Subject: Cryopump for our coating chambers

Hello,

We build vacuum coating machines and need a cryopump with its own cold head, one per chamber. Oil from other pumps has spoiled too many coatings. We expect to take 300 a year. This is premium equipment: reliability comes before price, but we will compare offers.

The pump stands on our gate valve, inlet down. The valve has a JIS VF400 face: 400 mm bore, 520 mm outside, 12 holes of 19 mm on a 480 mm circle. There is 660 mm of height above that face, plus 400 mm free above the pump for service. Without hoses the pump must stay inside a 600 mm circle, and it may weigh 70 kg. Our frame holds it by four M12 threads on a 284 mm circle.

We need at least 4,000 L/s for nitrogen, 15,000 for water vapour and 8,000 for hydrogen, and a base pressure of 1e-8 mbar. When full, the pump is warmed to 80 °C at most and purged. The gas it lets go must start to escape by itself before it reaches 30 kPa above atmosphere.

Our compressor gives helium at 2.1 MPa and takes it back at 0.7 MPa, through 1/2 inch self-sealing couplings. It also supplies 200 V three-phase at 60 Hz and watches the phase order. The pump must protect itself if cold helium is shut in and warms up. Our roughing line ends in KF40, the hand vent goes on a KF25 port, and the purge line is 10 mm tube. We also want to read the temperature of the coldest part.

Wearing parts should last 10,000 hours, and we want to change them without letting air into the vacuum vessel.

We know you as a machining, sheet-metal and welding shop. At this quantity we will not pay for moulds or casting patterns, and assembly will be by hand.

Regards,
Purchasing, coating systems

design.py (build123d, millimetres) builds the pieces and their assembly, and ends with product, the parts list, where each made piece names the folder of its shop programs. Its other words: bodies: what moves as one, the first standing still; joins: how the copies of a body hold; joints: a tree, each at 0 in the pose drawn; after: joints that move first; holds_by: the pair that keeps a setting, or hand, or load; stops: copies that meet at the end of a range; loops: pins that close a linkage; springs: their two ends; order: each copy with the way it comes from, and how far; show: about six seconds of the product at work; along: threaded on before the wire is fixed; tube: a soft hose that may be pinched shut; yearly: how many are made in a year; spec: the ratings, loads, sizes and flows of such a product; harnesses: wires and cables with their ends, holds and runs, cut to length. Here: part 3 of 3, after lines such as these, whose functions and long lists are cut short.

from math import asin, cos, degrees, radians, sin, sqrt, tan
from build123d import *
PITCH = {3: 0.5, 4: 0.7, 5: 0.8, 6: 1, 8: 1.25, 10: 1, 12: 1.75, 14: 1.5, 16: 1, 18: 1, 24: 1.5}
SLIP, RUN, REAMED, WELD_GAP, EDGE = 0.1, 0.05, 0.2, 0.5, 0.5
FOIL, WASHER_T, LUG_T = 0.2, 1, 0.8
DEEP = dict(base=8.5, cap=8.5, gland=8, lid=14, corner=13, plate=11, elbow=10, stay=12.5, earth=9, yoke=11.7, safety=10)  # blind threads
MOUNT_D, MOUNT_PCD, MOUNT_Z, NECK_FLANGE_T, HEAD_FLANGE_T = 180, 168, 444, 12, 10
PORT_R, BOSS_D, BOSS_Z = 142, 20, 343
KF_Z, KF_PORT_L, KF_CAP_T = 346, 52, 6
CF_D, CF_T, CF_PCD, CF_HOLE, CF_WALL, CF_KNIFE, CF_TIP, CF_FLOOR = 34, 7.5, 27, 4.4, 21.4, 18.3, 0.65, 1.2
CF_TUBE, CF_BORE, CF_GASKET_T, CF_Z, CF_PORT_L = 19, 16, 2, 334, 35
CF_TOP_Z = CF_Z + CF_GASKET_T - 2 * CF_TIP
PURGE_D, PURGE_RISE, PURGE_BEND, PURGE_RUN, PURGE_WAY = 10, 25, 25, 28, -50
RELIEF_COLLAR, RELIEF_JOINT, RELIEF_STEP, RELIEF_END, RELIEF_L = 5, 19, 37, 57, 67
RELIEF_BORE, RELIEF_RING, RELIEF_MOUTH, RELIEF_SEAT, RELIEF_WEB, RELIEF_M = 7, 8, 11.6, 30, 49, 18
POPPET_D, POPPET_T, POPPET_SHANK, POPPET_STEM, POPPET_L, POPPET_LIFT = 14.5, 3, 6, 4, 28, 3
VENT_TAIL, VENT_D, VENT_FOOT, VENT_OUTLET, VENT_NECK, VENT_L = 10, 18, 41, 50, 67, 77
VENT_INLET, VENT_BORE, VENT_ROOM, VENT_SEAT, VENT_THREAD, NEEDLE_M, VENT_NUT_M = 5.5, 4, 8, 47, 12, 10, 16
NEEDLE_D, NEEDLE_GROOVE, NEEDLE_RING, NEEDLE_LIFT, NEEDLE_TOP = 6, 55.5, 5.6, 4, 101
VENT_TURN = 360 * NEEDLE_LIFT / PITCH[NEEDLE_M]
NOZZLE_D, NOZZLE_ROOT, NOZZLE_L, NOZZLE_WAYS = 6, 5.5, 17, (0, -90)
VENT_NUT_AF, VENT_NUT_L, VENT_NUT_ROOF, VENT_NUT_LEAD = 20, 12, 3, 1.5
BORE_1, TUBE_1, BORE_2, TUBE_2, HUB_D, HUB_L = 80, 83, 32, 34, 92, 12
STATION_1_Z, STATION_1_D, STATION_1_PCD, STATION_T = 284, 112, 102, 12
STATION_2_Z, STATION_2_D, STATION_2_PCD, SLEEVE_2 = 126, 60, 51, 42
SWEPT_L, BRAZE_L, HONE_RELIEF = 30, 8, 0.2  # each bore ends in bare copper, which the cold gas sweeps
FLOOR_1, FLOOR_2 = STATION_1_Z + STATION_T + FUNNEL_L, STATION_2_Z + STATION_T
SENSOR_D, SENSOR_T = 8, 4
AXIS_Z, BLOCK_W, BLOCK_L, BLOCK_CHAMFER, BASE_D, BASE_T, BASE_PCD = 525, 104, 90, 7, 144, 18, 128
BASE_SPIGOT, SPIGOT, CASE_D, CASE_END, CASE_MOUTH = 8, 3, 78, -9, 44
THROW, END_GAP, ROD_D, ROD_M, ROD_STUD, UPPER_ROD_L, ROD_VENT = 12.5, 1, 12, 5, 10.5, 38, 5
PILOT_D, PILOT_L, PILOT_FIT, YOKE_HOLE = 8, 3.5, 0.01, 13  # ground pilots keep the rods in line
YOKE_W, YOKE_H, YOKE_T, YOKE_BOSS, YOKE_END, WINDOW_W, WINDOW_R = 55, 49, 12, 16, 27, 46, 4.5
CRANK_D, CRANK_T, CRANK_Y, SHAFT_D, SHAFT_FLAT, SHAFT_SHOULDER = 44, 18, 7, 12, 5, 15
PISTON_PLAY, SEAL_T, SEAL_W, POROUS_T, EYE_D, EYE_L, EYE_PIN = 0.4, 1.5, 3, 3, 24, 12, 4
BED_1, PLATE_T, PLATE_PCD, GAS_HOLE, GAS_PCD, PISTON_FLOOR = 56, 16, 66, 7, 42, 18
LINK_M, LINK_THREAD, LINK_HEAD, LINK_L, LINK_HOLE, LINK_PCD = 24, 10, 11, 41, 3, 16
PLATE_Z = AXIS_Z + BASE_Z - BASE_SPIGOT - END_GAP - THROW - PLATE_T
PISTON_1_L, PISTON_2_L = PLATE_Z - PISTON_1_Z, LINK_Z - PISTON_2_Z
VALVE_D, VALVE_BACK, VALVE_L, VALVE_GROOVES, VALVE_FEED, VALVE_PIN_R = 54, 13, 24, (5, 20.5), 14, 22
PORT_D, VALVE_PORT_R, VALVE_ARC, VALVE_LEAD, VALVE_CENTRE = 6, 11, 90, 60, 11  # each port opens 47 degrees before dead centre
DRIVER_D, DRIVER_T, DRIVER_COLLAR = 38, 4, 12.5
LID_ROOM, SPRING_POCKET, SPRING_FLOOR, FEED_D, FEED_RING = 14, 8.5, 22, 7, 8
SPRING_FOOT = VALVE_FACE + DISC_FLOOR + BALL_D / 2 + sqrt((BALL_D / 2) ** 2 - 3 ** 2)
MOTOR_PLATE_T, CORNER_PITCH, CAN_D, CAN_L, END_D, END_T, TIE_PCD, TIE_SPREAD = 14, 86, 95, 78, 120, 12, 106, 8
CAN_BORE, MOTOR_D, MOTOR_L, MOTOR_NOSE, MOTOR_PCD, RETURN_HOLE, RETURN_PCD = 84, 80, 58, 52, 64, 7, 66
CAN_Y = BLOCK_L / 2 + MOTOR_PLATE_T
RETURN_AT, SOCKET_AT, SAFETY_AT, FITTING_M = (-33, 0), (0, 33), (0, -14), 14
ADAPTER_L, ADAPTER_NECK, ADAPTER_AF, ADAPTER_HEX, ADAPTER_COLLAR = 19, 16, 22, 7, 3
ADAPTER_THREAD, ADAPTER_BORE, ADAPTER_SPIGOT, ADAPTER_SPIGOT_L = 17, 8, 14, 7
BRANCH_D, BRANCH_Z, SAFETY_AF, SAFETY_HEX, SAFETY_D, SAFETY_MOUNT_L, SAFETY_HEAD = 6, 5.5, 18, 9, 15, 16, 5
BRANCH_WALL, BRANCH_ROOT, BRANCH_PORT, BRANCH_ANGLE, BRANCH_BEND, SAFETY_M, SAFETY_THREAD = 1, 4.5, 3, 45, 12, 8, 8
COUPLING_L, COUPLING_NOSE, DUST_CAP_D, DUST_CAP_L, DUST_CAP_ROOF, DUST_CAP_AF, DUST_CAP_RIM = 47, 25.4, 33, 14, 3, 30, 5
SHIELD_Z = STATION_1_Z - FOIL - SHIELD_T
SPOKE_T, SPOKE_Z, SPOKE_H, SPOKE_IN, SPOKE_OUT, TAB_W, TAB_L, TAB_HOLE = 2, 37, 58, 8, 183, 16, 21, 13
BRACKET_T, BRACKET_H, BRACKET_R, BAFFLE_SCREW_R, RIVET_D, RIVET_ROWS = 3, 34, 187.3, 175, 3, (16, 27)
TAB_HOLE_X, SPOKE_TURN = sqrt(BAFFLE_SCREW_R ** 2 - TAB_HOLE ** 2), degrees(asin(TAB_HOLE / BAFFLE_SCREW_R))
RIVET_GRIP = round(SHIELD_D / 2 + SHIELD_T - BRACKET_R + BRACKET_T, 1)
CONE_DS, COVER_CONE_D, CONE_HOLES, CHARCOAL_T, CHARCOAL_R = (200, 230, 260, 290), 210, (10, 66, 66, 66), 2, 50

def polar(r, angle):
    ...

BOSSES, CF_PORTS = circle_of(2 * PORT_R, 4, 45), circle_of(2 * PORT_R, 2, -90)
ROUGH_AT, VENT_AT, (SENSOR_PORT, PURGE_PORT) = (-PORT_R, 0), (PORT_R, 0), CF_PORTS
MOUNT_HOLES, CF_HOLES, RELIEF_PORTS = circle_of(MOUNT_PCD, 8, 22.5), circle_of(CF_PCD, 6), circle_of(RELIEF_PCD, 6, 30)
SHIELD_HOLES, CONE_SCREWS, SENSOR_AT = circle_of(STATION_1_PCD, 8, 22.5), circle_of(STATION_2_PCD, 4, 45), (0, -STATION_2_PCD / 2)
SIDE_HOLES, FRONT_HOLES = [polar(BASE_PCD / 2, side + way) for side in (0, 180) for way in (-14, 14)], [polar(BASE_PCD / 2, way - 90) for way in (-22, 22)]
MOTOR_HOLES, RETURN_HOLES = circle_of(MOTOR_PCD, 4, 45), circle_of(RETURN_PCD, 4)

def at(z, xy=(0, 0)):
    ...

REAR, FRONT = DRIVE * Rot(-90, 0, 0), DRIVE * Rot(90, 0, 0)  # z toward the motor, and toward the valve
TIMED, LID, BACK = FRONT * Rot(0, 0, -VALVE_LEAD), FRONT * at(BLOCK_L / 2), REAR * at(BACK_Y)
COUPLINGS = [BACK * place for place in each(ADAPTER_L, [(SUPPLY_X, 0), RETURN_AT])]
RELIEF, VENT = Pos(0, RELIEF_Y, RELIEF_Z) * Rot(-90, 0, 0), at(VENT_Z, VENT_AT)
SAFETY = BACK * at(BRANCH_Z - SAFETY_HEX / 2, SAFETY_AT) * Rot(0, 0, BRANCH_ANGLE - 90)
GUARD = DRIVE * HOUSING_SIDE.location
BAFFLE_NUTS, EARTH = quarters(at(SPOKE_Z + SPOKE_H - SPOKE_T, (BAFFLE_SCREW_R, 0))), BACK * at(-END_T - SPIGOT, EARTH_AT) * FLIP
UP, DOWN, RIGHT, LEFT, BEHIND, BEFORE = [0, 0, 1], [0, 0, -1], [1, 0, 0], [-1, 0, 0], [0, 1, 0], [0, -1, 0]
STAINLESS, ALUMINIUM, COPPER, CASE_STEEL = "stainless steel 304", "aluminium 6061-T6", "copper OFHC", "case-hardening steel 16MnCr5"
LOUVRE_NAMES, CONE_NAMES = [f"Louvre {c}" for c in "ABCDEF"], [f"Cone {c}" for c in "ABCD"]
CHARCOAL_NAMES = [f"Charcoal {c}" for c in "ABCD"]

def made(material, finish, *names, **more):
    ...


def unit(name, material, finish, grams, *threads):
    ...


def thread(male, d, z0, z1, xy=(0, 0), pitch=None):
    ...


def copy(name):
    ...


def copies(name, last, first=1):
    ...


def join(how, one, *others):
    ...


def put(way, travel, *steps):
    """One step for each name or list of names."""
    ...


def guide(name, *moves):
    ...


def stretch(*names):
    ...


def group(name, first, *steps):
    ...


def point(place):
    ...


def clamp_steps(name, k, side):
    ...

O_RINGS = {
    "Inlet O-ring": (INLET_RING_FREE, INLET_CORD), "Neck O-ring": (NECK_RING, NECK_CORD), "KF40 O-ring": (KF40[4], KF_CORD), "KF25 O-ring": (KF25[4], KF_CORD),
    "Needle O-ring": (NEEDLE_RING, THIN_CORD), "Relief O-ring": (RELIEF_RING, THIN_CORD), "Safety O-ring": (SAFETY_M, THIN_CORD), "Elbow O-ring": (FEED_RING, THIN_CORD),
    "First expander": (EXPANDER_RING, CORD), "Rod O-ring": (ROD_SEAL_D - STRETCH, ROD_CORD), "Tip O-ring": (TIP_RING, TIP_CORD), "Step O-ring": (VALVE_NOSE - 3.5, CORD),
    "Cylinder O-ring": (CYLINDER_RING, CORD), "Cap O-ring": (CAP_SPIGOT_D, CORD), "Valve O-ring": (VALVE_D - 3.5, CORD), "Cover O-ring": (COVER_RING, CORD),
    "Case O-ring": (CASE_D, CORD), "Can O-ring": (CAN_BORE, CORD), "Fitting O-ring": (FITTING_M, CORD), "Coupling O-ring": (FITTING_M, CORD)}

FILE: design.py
# The crank, gland, motor and displacer screws also take thread locker, and the sensor's takes varnish
FASTENERS = {
    "Cover screw": "ISO10642 M8x25", "Clamp screw": "ISO4762 M5x30", "Wing nut": "DIN315 M5", "Clamp pin": "ISO2338 4x16", "Knob screw": "ISO4026 M4x12",
    "CF screw": "ISO4762 M4x16", "Neck screw": "ISO4762 M6x20", "Sensor screw": "ISO4762 M3x10", "Displacer screw": "ISO4762 M4x20",
    "Base screw": "ISO4762 M6x25", "Heel screw": "ISO4762 M6x35", "Gland screw": "ISO4762 M3x10", "Cap screw": "ISO4762 M4x12", "Crank screw": "ISO4026 M6x16",
    "Valve pin": "ISO2338 3x10", "Valve screw": "ISO4762 M5x25", "Corner screw": "ISO4762 M6x25", "Motor screw": "ISO4762 M5x30", "Tie bolt": "ISO4762 M5x100",
    "Elbow screw": "ISO4762 M4x16", "Stay screw": "ISO4762 M5x20", "Cold screw": "ISO4762 M4x14", "Baffle screw": "ISO4762 M4x12", "Baffle nut": "ISO4032 M4",
    "Earth screw": "ISO4762 M4x8", "Bush pin": "ISO2338 3x8", "Base bolt": "ISO4017 M6x25", "Stay washer": "ISO7089 M5"}
HELIUM_BAR, SAFETY_BAR, WARM_END = 21, 27, [0, -BORE_1 / 3, PLATE_Z + PLATE_T + EYE_L / 2]
MOTOR_TORQUE, VALVE_DRAG = 6000, 1800  # N mm; helium and spring press the disc on with 600 N at a radius of 12, at a friction of 0.25 at most
MOTOR_NAME = f"synchronous gear motor 200 V 80 W 72 rpm {MOTOR_TORQUE / 1000:g} Nm"
SUPPLY_MOUTH, RETURN_MOUTH = (point(place * at(COUPLING_L - 5)) for place in COUPLINGS)

product = {
    "name": "Cryopump with two-stage cold head",
    "yearly": 300,
    "pieces": {
        **made(STAINLESS, "polished stainless steel", "Shell", "Dome", "Neck"),
        **made(STAINLESS, "stainless steel", "Inlet flange", "Neck flange", "Boss", "Roughing port", "Vent port", "Blank", "CF port", "Purge flange", "Purge tube",
               "Poppet", "Relief spring", "Vent flange", "Nozzle", "Head flange", "First tube", "Second tube", "Valve spring",
               "Supply elbow", "Supply tube", "Tube stay", "Supply adapter", "Safety tube"),
        **made("brass C360", "brass", "Safety mount"),
        **made(STAINLESS, "stainless steel", "Relief mount", threads=[thread(True, RELIEF_M, RELIEF_JOINT + 2, RELIEF_SEAT)]),
        **made(STAINLESS, "stainless steel", "Relief body", threads=[thread(False, RELIEF_M, RELIEF_JOINT, RELIEF_SEAT + 2)]),
        **made(STAINLESS, "stainless steel", "Vent body", threads=[thread(True, VENT_NUT_M, VENT_NECK + 2, VENT_L - 3), thread(False, NEEDLE_M, VENT_L - VENT_THREAD, VENT_L)]),
        **made("bronze CuAl10", "bronze", "Needle", threads=[thread(True, NEEDLE_M, VENT_L - VENT_THREAD + 2, VENT_L - NEEDLE_LIFT)]),
        **made(STAINLESS, "stainless steel", "Vent nut", threads=[thread(False, VENT_NUT_M, VENT_NUT_ROOF - VENT_NUT_L, -2)]),
        **made(STAINLESS, "stainless steel", "Return adapter", threads=[thread(True, FITTING_M, -ADAPTER_THREAD, -3), thread(True, FITTING_M, ADAPTER_L + 3, ADAPTER_L + ADAPTER_THREAD)]),
        **made(STAINLESS, "stainless steel", "Displacer link", threads=[thread(True, LINK_M, -LINK_THREAD, -3)]),
        **made(ALUMINIUM, "aluminium", "Inlet cover", "Housing", "Top cap", "Gland", "Valve cover", "Motor plate", "Displacer plate"),
        **made(ALUMINIUM, "aluminium", "End plate", threads=[thread(False, FITTING_M, -SPIGOT, END_T, RETURN_AT)]),
        **made(ALUMINIUM, "#6b6f70 paint", "Motor can"),
        **made(ALUMINIUM, "hard anodised aluminium", "Valve plate"),
        **made(COPPER, "copper", "First station", "Second station"),
        **made(COPPER, "nickel", "Shield", inside="black"),
        **made(COPPER, "nickel", "Baffle bracket", "Spoke", "Cover cone", *LOUVRE_NAMES, *CONE_NAMES),
        **made(CASE_STEEL, "steel", "Yoke", threads=[
            {"male": False, "d": ROD_M, "pitch": PITCH[ROD_M], "from": [0, way * (YOKE_H / 2 - PILOT_L - EDGE), 0], "to": [0, way * (YOKE_H / 2 - DEEP["yoke"]), 0]} for way in (1, -1)]),
        **made(CASE_STEEL, "steel", "Upper rod", "Lower rod", threads=[thread(True, ROD_M, -ROD_STUD, -PILOT_L - 2 * PITCH[ROD_M])]),
        **made("alloy steel 42CrMo4", "steel", "Crank", "Crank pin", "Valve shaft"),
        **made("phenolic laminate", "#8a5a30 plastic", "First displacer"),
        **made("phenolic laminate", "#8a5a30 plastic", "Second displacer", threads=[thread(False, LINK_M, PISTON_2_L - LINK_THREAD - 2, PISTON_2_L)]),
        **made("PTFE", "white plastic", "First seal", "Second seal", "Rod seal"),  # a filled grade
        **made("stainless spring steel 301", "stainless steel", "Second expander", flexible=True),  # drawn as fitted
        **made("PEEK", "#b8a88a plastic", "Guide bush", "Yoke pad", "Valve disc"),  # a PTFE-filled bearing grade
        **made("acetal (POM)", "black plastic", "Knob"),
        **{name: {"bought": f"ORING {inside:g}x{cord:g}", "material": "rubber FKM"} for name, (inside, cord) in O_RINGS.items()},
        **{name: {"bought": size, "material": STAINLESS, "finish": "stainless steel"} for name, size in FASTENERS.items()},
        "Rivet": {"bought": f"RIVET {RIVET_D}x{RIVET_GRIP}", "material": "copper", "finish": "copper"},
        **{name: unit("DIN 6796 conical spring washer M4", STAINLESS, "stainless steel", 0.4) for name in ("Cold washer", "Earth washer")},
        "Displacer pin": unit("ISO 8745 grooved pin 4 x 24", STAINLESS, "stainless steel", 2.4),
        "Roller inner ring": {"bought": "BEARING 698"}, "Roller outer ring": {"bought": "BEARING 698"}, "Roller clip": {"bought": "DIN6799 6"},
        "Valve inner ring": {"bought": "BEARING 6800"}, "Valve outer ring": {"bought": "BEARING 6800"}, "Valve ball": {"bought": "BALL 8"},
        "Motor": unit(MOTOR_NAME, "steel", "black paint", 1700, *[thread(False, 5, 0, 14, xy) for xy in MOTOR_HOLES]),
        "Motor rotor": unit(MOTOR_NAME, "steel", "steel", 450),
        "Power socket": unit("hermetic power socket 4-pin 250 V 5 A", STAINLESS, "stainless steel", 30, thread(True, FITTING_M, -END_T - SPIGOT, 0)),
        "Safety valve": unit(f"helium safety valve {SAFETY_BAR} bar", "brass", "brass", 10, thread(True, SAFETY_M, -SAFETY_THREAD, 0)),
        "Coupling": unit("self-sealing helium coupling 1/2 inch", "steel", "zinc steel", 130,
                         thread(False, FITTING_M, 0, ADAPTER_THREAD + 3), thread(True, COUPLING_NOSE, COUPLING_L - DUST_CAP_L, COUPLING_L, pitch=1.27)),
        "Dust cap": unit("dust cap 1-20 UNEF", "HDPE", "black plastic", 6, thread(False, COUPLING_NOSE, DUST_CAP_ROOF - DUST_CAP_L, 0, pitch=1.27)),
        "KF40 ring": unit("KF40 centring ring", STAINLESS, "stainless steel", 10), "KF25 ring": unit("KF25 centring ring", STAINLESS, "stainless steel", 8),
        "KF40 clamp": unit("KF40 clamp half", "aluminium", "aluminium", 45), "KF25 clamp": unit("KF25 clamp half", "aluminium", "aluminium", 35),
        "CF gasket": unit("CF16 copper gasket", COPPER, "copper", 3),
        "Feedthrough": unit("4-pin sensor feedthrough on CF16", STAINLESS, "stainless steel", 80),
        "Purge cap": unit("compression cap for 10 mm tube", STAINLESS, "stainless steel", 30),
        "Sensor": unit("silicon diode temperature sensor on a bobbin", "copper", "gold", 1.2),
        "Screen stack": unit("phosphor-bronze screens, 150 mesh", "phosphor bronze", "bronze", 545),
        "Lead shot": unit("lead shot 0.3 mm", "lead", "grey", 235),
        "Felt pad": unit("wool felt pad 22.5", "felt", "white", 0.4),
        "First retainer": unit("porous bronze disc 56 x 3", "sintered bronze", "bronze", 38),
        "Second retainer": unit("porous bronze disc 22.5 x 3", "sintered bronze", "bronze", 6),
        **{name: unit(f"indium foil preform {d} x {FOIL}", "indium", "silver", grams)
           for name, d, grams in (("Shield foil", STATION_1_D, 9), ("Cone foil", STATION_2_D, 4), ("Baffle foil", TAB_W - 2, 0.2))},
        **{name: unit(f"activated charcoal granules, coat of {d} mm", "charcoal", "black", round(d * d / 1400))
           for name, d in zip([*CHARCOAL_NAMES, "Cover charcoal"], [*CONE_DS, COVER_CONE_D])}},
    "bodies": {
        "frame": ["Inlet flange-1"],
        "crank": [*map(copy, ["Motor rotor", "Crank", "Crank screw", "Crank pin", "Roller inner ring", "Roller clip"])],
        "valve": ["Valve shaft-1", "Valve disc-1", "Valve ball-1", *copies("Valve inner ring", 2)],
        "roller": ["Roller outer ring-1"],
        "displacers": [*map(copy, ["Yoke", "Upper rod", "Lower rod", "Displacer plate", "First displacer", "Screen stack", "First seal", "First expander",
                                   "Displacer link", "Second displacer", "Lead shot", "Felt pad", "Second expander"]), *copies("Second seal", 2),
                       *copies("First retainer", 2), *copies("Second retainer", 2), *copies("Displacer screw", 3), *copies("Displacer pin", 2)],
        "poppet": ["Poppet-1", "Relief O-ring-1"],
        "needle": ["Needle-1", "Needle O-ring-1", "Tip O-ring-1", "Knob-1", "Knob screw-1"]},
    "joins": [
        # TIG welds
        *join("weld", "Shell", "Inlet flange", "Dome", "Relief mount"), *join("weld", "Neck", "Neck flange"),
        *join("weld", "Dome", "Neck", "Roughing port", "Vent port", *copies("CF port", 2), *copies("Boss", 4)),
        *join("weld", "Purge flange", "Purge tube"), *join("weld", "Vent flange", "Vent body"),
        # vacuum brazed
        *join("braze", "First tube", "Head flange", "First station"), *join("braze", "Second tube", "First station", "Second station"),
        # silver brazed by torch, not soft soldered
        *join("solder", "Supply tube", "Supply elbow", "Tube stay"), *join("solder", "Supply adapter", "Tube stay", "Safety tube"),
        *join("solder", "Safety tube", "Safety mount"), *join("solder", "Vent body", *copies("Nozzle", 2)),
        # soft soldered, to carry heat
        *join("solder", "Shield", *copies("Baffle bracket", 4)), *[seam for spoke in copies("Spoke", 4) for seam in join("solder", spoke, *LOUVRE_NAMES)],
        *[[copy(inner), copy(outer), "solder"] for outer, inner in zip(CONE_NAMES, CONE_NAMES[1:])],  # all round each collar, in a jig that sets the pitch
        # low-outgassing epoxy
        *[[copy(coat), copy(cone), "glue"] for coat, cone in zip([*CHARCOAL_NAMES, "Cover charcoal"], [*CONE_NAMES, "Cover cone"])],
        # screwed together and locked with an adhesive in the thread
        *join("glue", "Yoke", "Upper rod", "Lower rod"), *join("glue", "Second displacer", "Displacer link"),
        # press fits; the bearing rings also take retaining compound, and the valve pin is m6 in an H7 hole
        *join("press", "Housing", "Guide bush-1", *copies("Yoke pad", 2)), *join("press", "Top cap", "Guide bush-2"), *join("press", "Crank pin", "Crank", "Roller inner ring"),
        *join("press", "Valve plate", "Valve pin", *copies("Valve outer ring", 2)), *join("press", "Valve shaft", *copies("Valve inner ring", 2)),
        *join("press", "First displacer", "Displacer pin-1"), *join("press", "Displacer plate", "Displacer pin-2"),
        # the clamps come with riveted hinges, and the cap grips by a ferrule under a nut
        *join("press", "KF40 clamp", "Clamp pin-1"), *join("press", "KF25 clamp", "Clamp pin-2"), *join("crimp", "Purge tube", "Purge cap")],
    "joints": [
        {"name": "crank", "type": "hinge", "on": "frame", "moves": "crank", "at": [0, 0, AXIS_Z], "axis": BEHIND},
        {"name": "valve", "type": "hinge", "on": "frame", "moves": "valve", "at": [0, -VALVE_BACK, AXIS_Z], "axis": BEHIND},
        {"name": "roller", "type": "hinge", "on": "crank", "moves": "roller", "at": [-THROW, 0, AXIS_Z], "axis": BEHIND},
        {"name": "stroke", "type": "slide", "on": "frame", "moves": "displacers", "at": [0, 0, AXIS_Z], "axis": UP, "range": [-THROW, THROW]},  # the crank sets both ends
        {"name": "relief", "type": "slide", "on": "frame", "moves": "poppet", "at": point(RELIEF * at(RELIEF_WEB)), "axis": BEHIND, "range": [0, POPPET_LIFT], "holds_by": "load"},
        {"name": "vent", "type": "screw", "on": "frame", "moves": "needle", "at": point(VENT * at(VENT_NECK)), "axis": UP, "pitch": PITCH[NEEDLE_M], "range": [0, VENT_TURN]}],
    "loops": [{"between": ["displacers", "roller"], "type": "slot", "at": [-THROW, 0, AXIS_Z], "axis": BEHIND, "along": RIGHT},
              {"between": ["valve", "crank"], "type": "slot", "at": [-THROW, -CRANK_Y - DRIVER_T / 2, AXIS_Z], "axis": BEHIND, "along": RIGHT}],
    "stops": [  # the poppet is drawn as under vacuum, when 11 N wedge its O-ring of 60 Shore into the seat as far as the metal stop
        {"joint": "relief", "at": 0, "between": ["Poppet-1", "Relief mount-1"]}, {"joint": "relief", "at": POPPET_LIFT, "between": ["Poppet-1", "Relief body-1"]},
        {"joint": "vent", "at": 0, "between": ["Needle-1", "Vent body-1"]}, {"joint": "vent", "at": VENT_TURN, "between": ["Needle-1", "Vent nut-1"]}],
    "springs": [
        {"copy": "Relief spring-1", "from": ["poppet", point(RELIEF * at(RELIEF_SEAT + POPPET_T))], "to": ["frame", point(RELIEF * at(RELIEF_WEB))]},
        {"copy": "Valve spring-1", "from": ["valve", point(FRONT * at(SPRING_FOOT))], "to": ["frame", point(LID * at(SPRING_FLOOR))]}],
    "order": [
        # vessel
        {"put": ["Inlet flange-1"]},
        *put(UP, 60, "Shell", "Dome", "Neck", "Neck flange"), *put(UP, 40, copies("Boss", 4), ["Roughing port", "Vent port", *copies("CF port", 2)]), *put(BEHIND, 30, "Relief mount"),
        group("purge", "Purge flange", *put(UP, 15, "Purge tube")),
        *put(UP, 120, "CF gasket-2", "@purge"), guide("CF screw-12", [0, 0, 20], [-25, 0, 0], [0, 0, 100]), *put(UP, 120, copies("CF screw", 11, 7)),
        guide("Purge cap", [*polar(12, PURGE_WAY), 0], [0, 0, 80]),
        # cylinder; the sensor goes on after brazing and honing
        group("cylinder", "Second station", *put(UP, 60, "Second tube", "First station", "First tube", "Head flange"),
              *[guide(name, [0, 0, 12], [0, -80, 0]) for name in ("Sensor", "Sensor screw")]),
        *put(UP, 20, "Neck O-ring"), *put(UP, 340, "@cylinder"),
        *[guide(screw, [0, 0, -25], [2 * x, 2 * y, 0]) for screw, (x, y) in zip(copies("Neck screw", 8), MOUNT_HOLES)],
        # displacers and top cap; the shot is poured and the screens are stacked singly, not put in as blocks
        group("link", "Displacer link", *put(DOWN, 20, "Second expander", "Second seal-2", "Second seal-1")),
        group("second stage", "Second displacer", *put(UP, 130, "Second retainer-1", "Lead shot", "Felt pad", "Second retainer-2", "@link")),
        group("plate", "Displacer plate", *put(DOWN, 20, "First expander", "First seal")),
        group("displacers", "First displacer", *put(UP, 120, "First retainer-1", "Screen stack", "First retainer-2", "@plate", copies("Displacer screw", 3)),
              *put(DOWN, 20, "@second stage"), *put(RIGHT, 60, "Displacer pin-1")),
        group("cap", "Top cap", *put(DOWN, 25, "Guide bush-2"), *put(RIGHT, 15, "Bush pin")),
        # motor
        group("crank", "Crank", *put(BEFORE, 25, "Crank pin", ["Roller inner ring", "Roller outer ring"]), *put(LEFT, 15, "Roller clip")),
        group("motor", "Motor plate", *put(BEHIND, 70, ["Motor", "Motor rotor"]), *put(BEFORE, 40, copies("Motor screw", 4), "@crank"), *put(RIGHT, 25, "Crank screw")),
        group("end", "End plate", *put(BEHIND, 25, copies("Fitting O-ring", 2), "Power socket", "Return adapter"),
              *put(BEFORE, 15, "Earth washer", "Earth screw")),
        # rotary valve and helium lines
        group("valve", "Valve plate", *put(BEHIND, 40, ["Valve inner ring-2", "Valve outer ring-2"], ["Valve inner ring-1", "Valve outer ring-1"], "Valve shaft"),
              *put(BEFORE, 15, "Valve pin"), *stretch("Valve O-ring", "Step O-ring")),
        group("supply", "Supply tube", *put(BEFORE, 20, "Supply elbow"), *put(BEHIND, 30, "Tube stay", "Supply adapter"), *put(LEFT, 15, "Safety tube"),
              *put([-1, 0, tan(radians(BRANCH_ANGLE))], 15, "Safety mount"), *put(BEHIND, 15, "Safety O-ring", "Safety valve")),
        # the drive is built and run on the bench; its two front bolts stay captive under the valve cover, where a spanner reaches them
        group("drive", "Housing", *put(DOWN, 50, "Guide bush-1"), *put(BEHIND, 60, copies("Yoke pad", 2), "Yoke"),
              *put(DOWN, 80, "Lower rod", "Rod O-ring", "Rod seal", "Gland", copies("Gland screw", 3)),
              *put(UP, 50, "Upper rod", "Cap O-ring", "@cap", copies("Cap screw", 6)), *put(UP, 140, copies("Base bolt", 2)),
              *put(BEHIND, 110, "Case O-ring", "@motor", copies("Corner screw", 4), "Can O-ring-1", "Motor can", "Can O-ring-2", "@end", copies("Tie bolt", 8)),
              *put(BEFORE, 50, "@valve", "Valve disc", "Valve ball", "Valve spring", "Cover O-ring", "Valve cover", copies("Valve screw", 4)),
              *put(RIGHT, 70, "Elbow O-ring", "@supply", copies("Elbow screw", 2), copies("Stay washer", 2), copies("Stay screw", 2)),
              *put(LEFT, 15, "Safety O-ring-2", "Safety valve-2"),
              *put(BEHIND, 30, copies("Coupling O-ring", 2), copies("Coupling", 2), copies("Dust cap", 2)), *put(DOWN, 20, "@displacers"), *put(RIGHT, 90, "Displacer pin-2")),
        *put(UP, 20, "Cylinder O-ring"), *put(UP, 320, "@drive"),
        *[guide(screw, [0, 0, 30], [2 * x, 0, 0]) for screw, (x, _) in zip(copies("Base screw", 4), SIDE_HOLES)],
        *[guide(screw, [0, 0, -36], [-2 * MOUNT_D, MOUNT_D, 0]) for screw in copies("Heel screw", 2)],
        # shield, sensor port, cryopanels and baffle
        group("shield", "Shield", *put(DOWN, 100, copies("Baffle bracket", 4)), *[step for k in range(4) for step in put([*polar(1, 90 * k), 0], 15, copies("Rivet", 2 * k + 2, 2 * k + 1))],
              *[guide(f"Baffle screw-{k + 1}", [0, 0, 15], [*polar(-40, 90 * k), 0], [0, 0, -120]) for k in range(4)]),
        *put(DOWN, 300, "Shield foil", "@shield", copies("Cold washer", 8), copies("Cold screw", 8)),
        *put(UP, 280, "CF gasket-1", "Feedthrough", copies("CF screw", 6)),
        # the charcoal is strewn on wet epoxy after the stack is soldered and plated, not laid in as layers
        group("cones", "Cone A", *put(UP, 60, "Charcoal A", "Cone B", "Charcoal B", "Cone C", "Charcoal C", "Cone D", "Charcoal D")),
        group("cover cone", "Cover cone", *put(UP, 30, "Cover charcoal")),
        *put(DOWN, 260, "Cone foil-1", "@cones", "Cone foil-2", "@cover cone", copies("Cold washer", 12, 9), copies("Cold screw", 12, 9)),
        # the louvres stand in a jig until the spokes are soldered in
        {"group": "baffle", "steps": [{"put": [*map(copy, LOUVRE_NAMES)]}, *[step for k in range(4) for step in put([*polar(1, 90 * k - SPOKE_TURN), 1], 25, f"Spoke-{k + 1}")]]},
        *put(DOWN, 80, copies("Baffle foil", 4), "@baffle", copies("Cold washer", 16, 13), copies("Baffle nut", 4)),
        # valves and closures
        group("poppet", "Poppet", *stretch("Relief O-ring")), *put(BEHIND, 45, "@poppet", "Relief spring", "Relief body"),
        group("needle", "Needle", *stretch("Needle O-ring", "Tip O-ring")),
        group("vent", "Vent flange", *put(UP, 15, "Vent body"), *put(RIGHT, 15, "Nozzle-1"), *put(BEFORE, 15, "Nozzle-2"), *put(UP, 45, "@needle", "Vent nut", "Knob"), *put(RIGHT, 20, "Knob screw")),
        group("KF25 seal", "KF25 ring", *stretch("KF25 O-ring")), group("KF40 seal", "KF40 ring", *stretch("KF40 O-ring")),
        *put(UP, 20, "@KF25 seal", "@vent", "@KF40 seal", "Blank"), *clamp_steps("KF40 clamp", 1, 1), *clamp_steps("KF25 clamp", 2, -1),
        *put(DOWN, 40, "Inlet O-ring", "Inlet cover", copies("Cover screw", 4))],
    "harnesses": [
        {"name": "Motor leads", "after": "Can O-ring-2",  # switch, fuses and phase monitor are in the compressor
         "ends": {"motor": {"on": "Motor-1", "by": "lead", "at": point(REAR * at(CAN_Y + SPIGOT + MOTOR_L, (15, 0))), "out": BEHIND, "row": RIGHT, "pitch": 2},
                  "socket": {"on": "Power socket-1", "by": "solder", "at": point(BACK * at(-END_T - SPIGOT, SOCKET_AT)), "out": BEFORE, "row": RIGHT, "pitch": 2.5},
                  "earth": {"on": "Earth screw-1", "by": "ring M4", "at": point(EARTH), "out": DOWN, "row": BEFORE}},
         "runs": [["motor", 75, point(REAR * at(CAN_Y + CAN_L - 10, (30, 20))), "socket"], ["socket", 60, "earth"]],
         "wires": [[net, f"socket.{pin}", f"motor.{pin}", f"AWG22 PTFE {colour}", 0.4]
                   for pin, (net, colour) in enumerate([("U", "red"), ("V", "white"), ("W", "black"), ("PE", "green-yellow")], 1)]
                  + [["PE", "socket.4", "earth.1", "AWG22 PTFE green-yellow"]]},
        {"name": "Sensor leads", "after": "CF gasket-1",  # an outside thermometer feeds the diode through the feedthrough
         "ends": {"diode": {"on": "Sensor-1", "by": "lead", "at": [0, SENSOR_AT[1] - 3.4, FLOOR_2 + SENSOR_T], "out": UP, "row": RIGHT, "pitch": 0.8},
                  "pins": {"on": "Feedthrough-1", "by": "solder", "at": [*SENSOR_PORT, CF_TOP_Z + CF_FLOOR], "out": DOWN, "row": RIGHT, "pitch": 3}},
         # the leads are of phosphor bronze, and are heat sunk on the second station and on the shield
         "holds": {"sink": {"by": "glue", "on": "Second station-1", "at": [0, -SLEEVE_2 / 2 - 1, FLOOR_2 + SWEPT_L], "along": UP},
                   "tube": {"by": "tape", "on": "Second tube-1", "at": [0, -TUBE_2 / 2 - 1, SHIELD_Z - 45], "along": UP},
                   "anchor": {"by": "glue", "on": "Shield-1", "at": [0, 48 - PORT_R, SHIELD_Z - 1], "along": BEFORE}},
         "runs": [{"via": ["diode", 30, "sink", 75, "tube", 100, "anchor", 145, [0, 25 - PORT_R, SHIELD_Z - 18], [*SENSOR_PORT, SHIELD_Z - 8], [*SENSOR_PORT, SHIELD_Z + 10], "pins"], "cover": "white sleeve"}],  # PTFE, against the shield's edge
         "wires": [["DIODE+", "pins.1", "diode.1", "AWG32 PTFE red", 0.00001], ["DIODE-", "pins.2", "diode.2", "AWG32 PTFE black", 0.00001]]}],
    "spec": {
        "mates": [["Inlet flange-1", "PCD 480"], ["Roughing port-1", "KF40 flange", [*ROUGH_AT, KF_Z], UP], ["Vent port-1", "KF25 flange", [*VENT_AT, KF_Z], UP],
                  *[[port, "CF16 flange", [*xy, CF_Z], UP] for port, xy in zip(copies("CF port", 2), CF_PORTS)], *[[name, "M12"] for name in copies("Boss", 4)]],
        "vacuum": ["Shell-1", "Dome-1", "Neck-1"], "mbar": 1e-8, "bake_c": 80, "bar": HELIUM_BAR, "range_c": [-263, 80], "rpm": 72, "volts": 200, "watts": 80, "grams": 60000,
        "loads": [{"in": name, "bar": SAFETY_BAR} for name in ("First tube-1", "Second tube-1", "Motor can-1", "Supply tube-1", "Safety tube-1")],
        "work": [{"drive": "crank", "by": "motor", "out": "stroke", "travel": 2 * THROW, "newtons": 200, "rated": MOTOR_TORQUE - VALVE_DRAG}],
        "flows": [{"of": "helium", "bar": HELIUM_BAR, "in": SUPPLY_MOUTH, "out": WARM_END, "open": {"crank": -VALVE_LEAD}, "shut": {"crank": 180 - VALVE_LEAD}, "bore": 5},
                  {"of": "helium", "bar": 7, "in": WARM_END, "out": RETURN_MOUTH, "open": {"crank": 180 - VALVE_LEAD}, "shut": {"crank": -VALVE_LEAD}, "bore": 4},
                  {"of": "helium", "bar": SAFETY_BAR, "in": WARM_END, "out": point(SAFETY * at(SAFETY_HEX / 2)), "open": {"crank": -VALVE_LEAD}},
                  {"of": "helium", "bar": SAFETY_BAR, "in": WARM_END, "out": point(GUARD * at(-SAFETY_THREAD - 3)), "open": {"crank": -90 - VALVE_LEAD}},  # with the port covered
                  {"of": "nitrogen", "bar": 0.21, "in": point(RELIEF * at(2)), "out": point(RELIEF * at(RELIEF_L - 2)), "open": {"relief": POPPET_LIFT}, "shut": {"relief": 0}},
                  {"of": "nitrogen", "bar": 1, "in": point(VENT * at(VENT_OUTLET, (NOZZLE_L, 0))), "out": point(VENT * at(2)), "open": {"vent": VENT_TURN}, "shut": {"vent": 0}}]},
    "show": [{"move": {"crank": 1440}, "seconds": 3.3, "steady": True}, {"move": {"vent": VENT_TURN}, "seconds": 1.5}, {"move": {"relief": POPPET_LIFT}, "seconds": 0.6},
             {"move": {"vent": 0, "relief": 0}, "seconds": 1}],
}
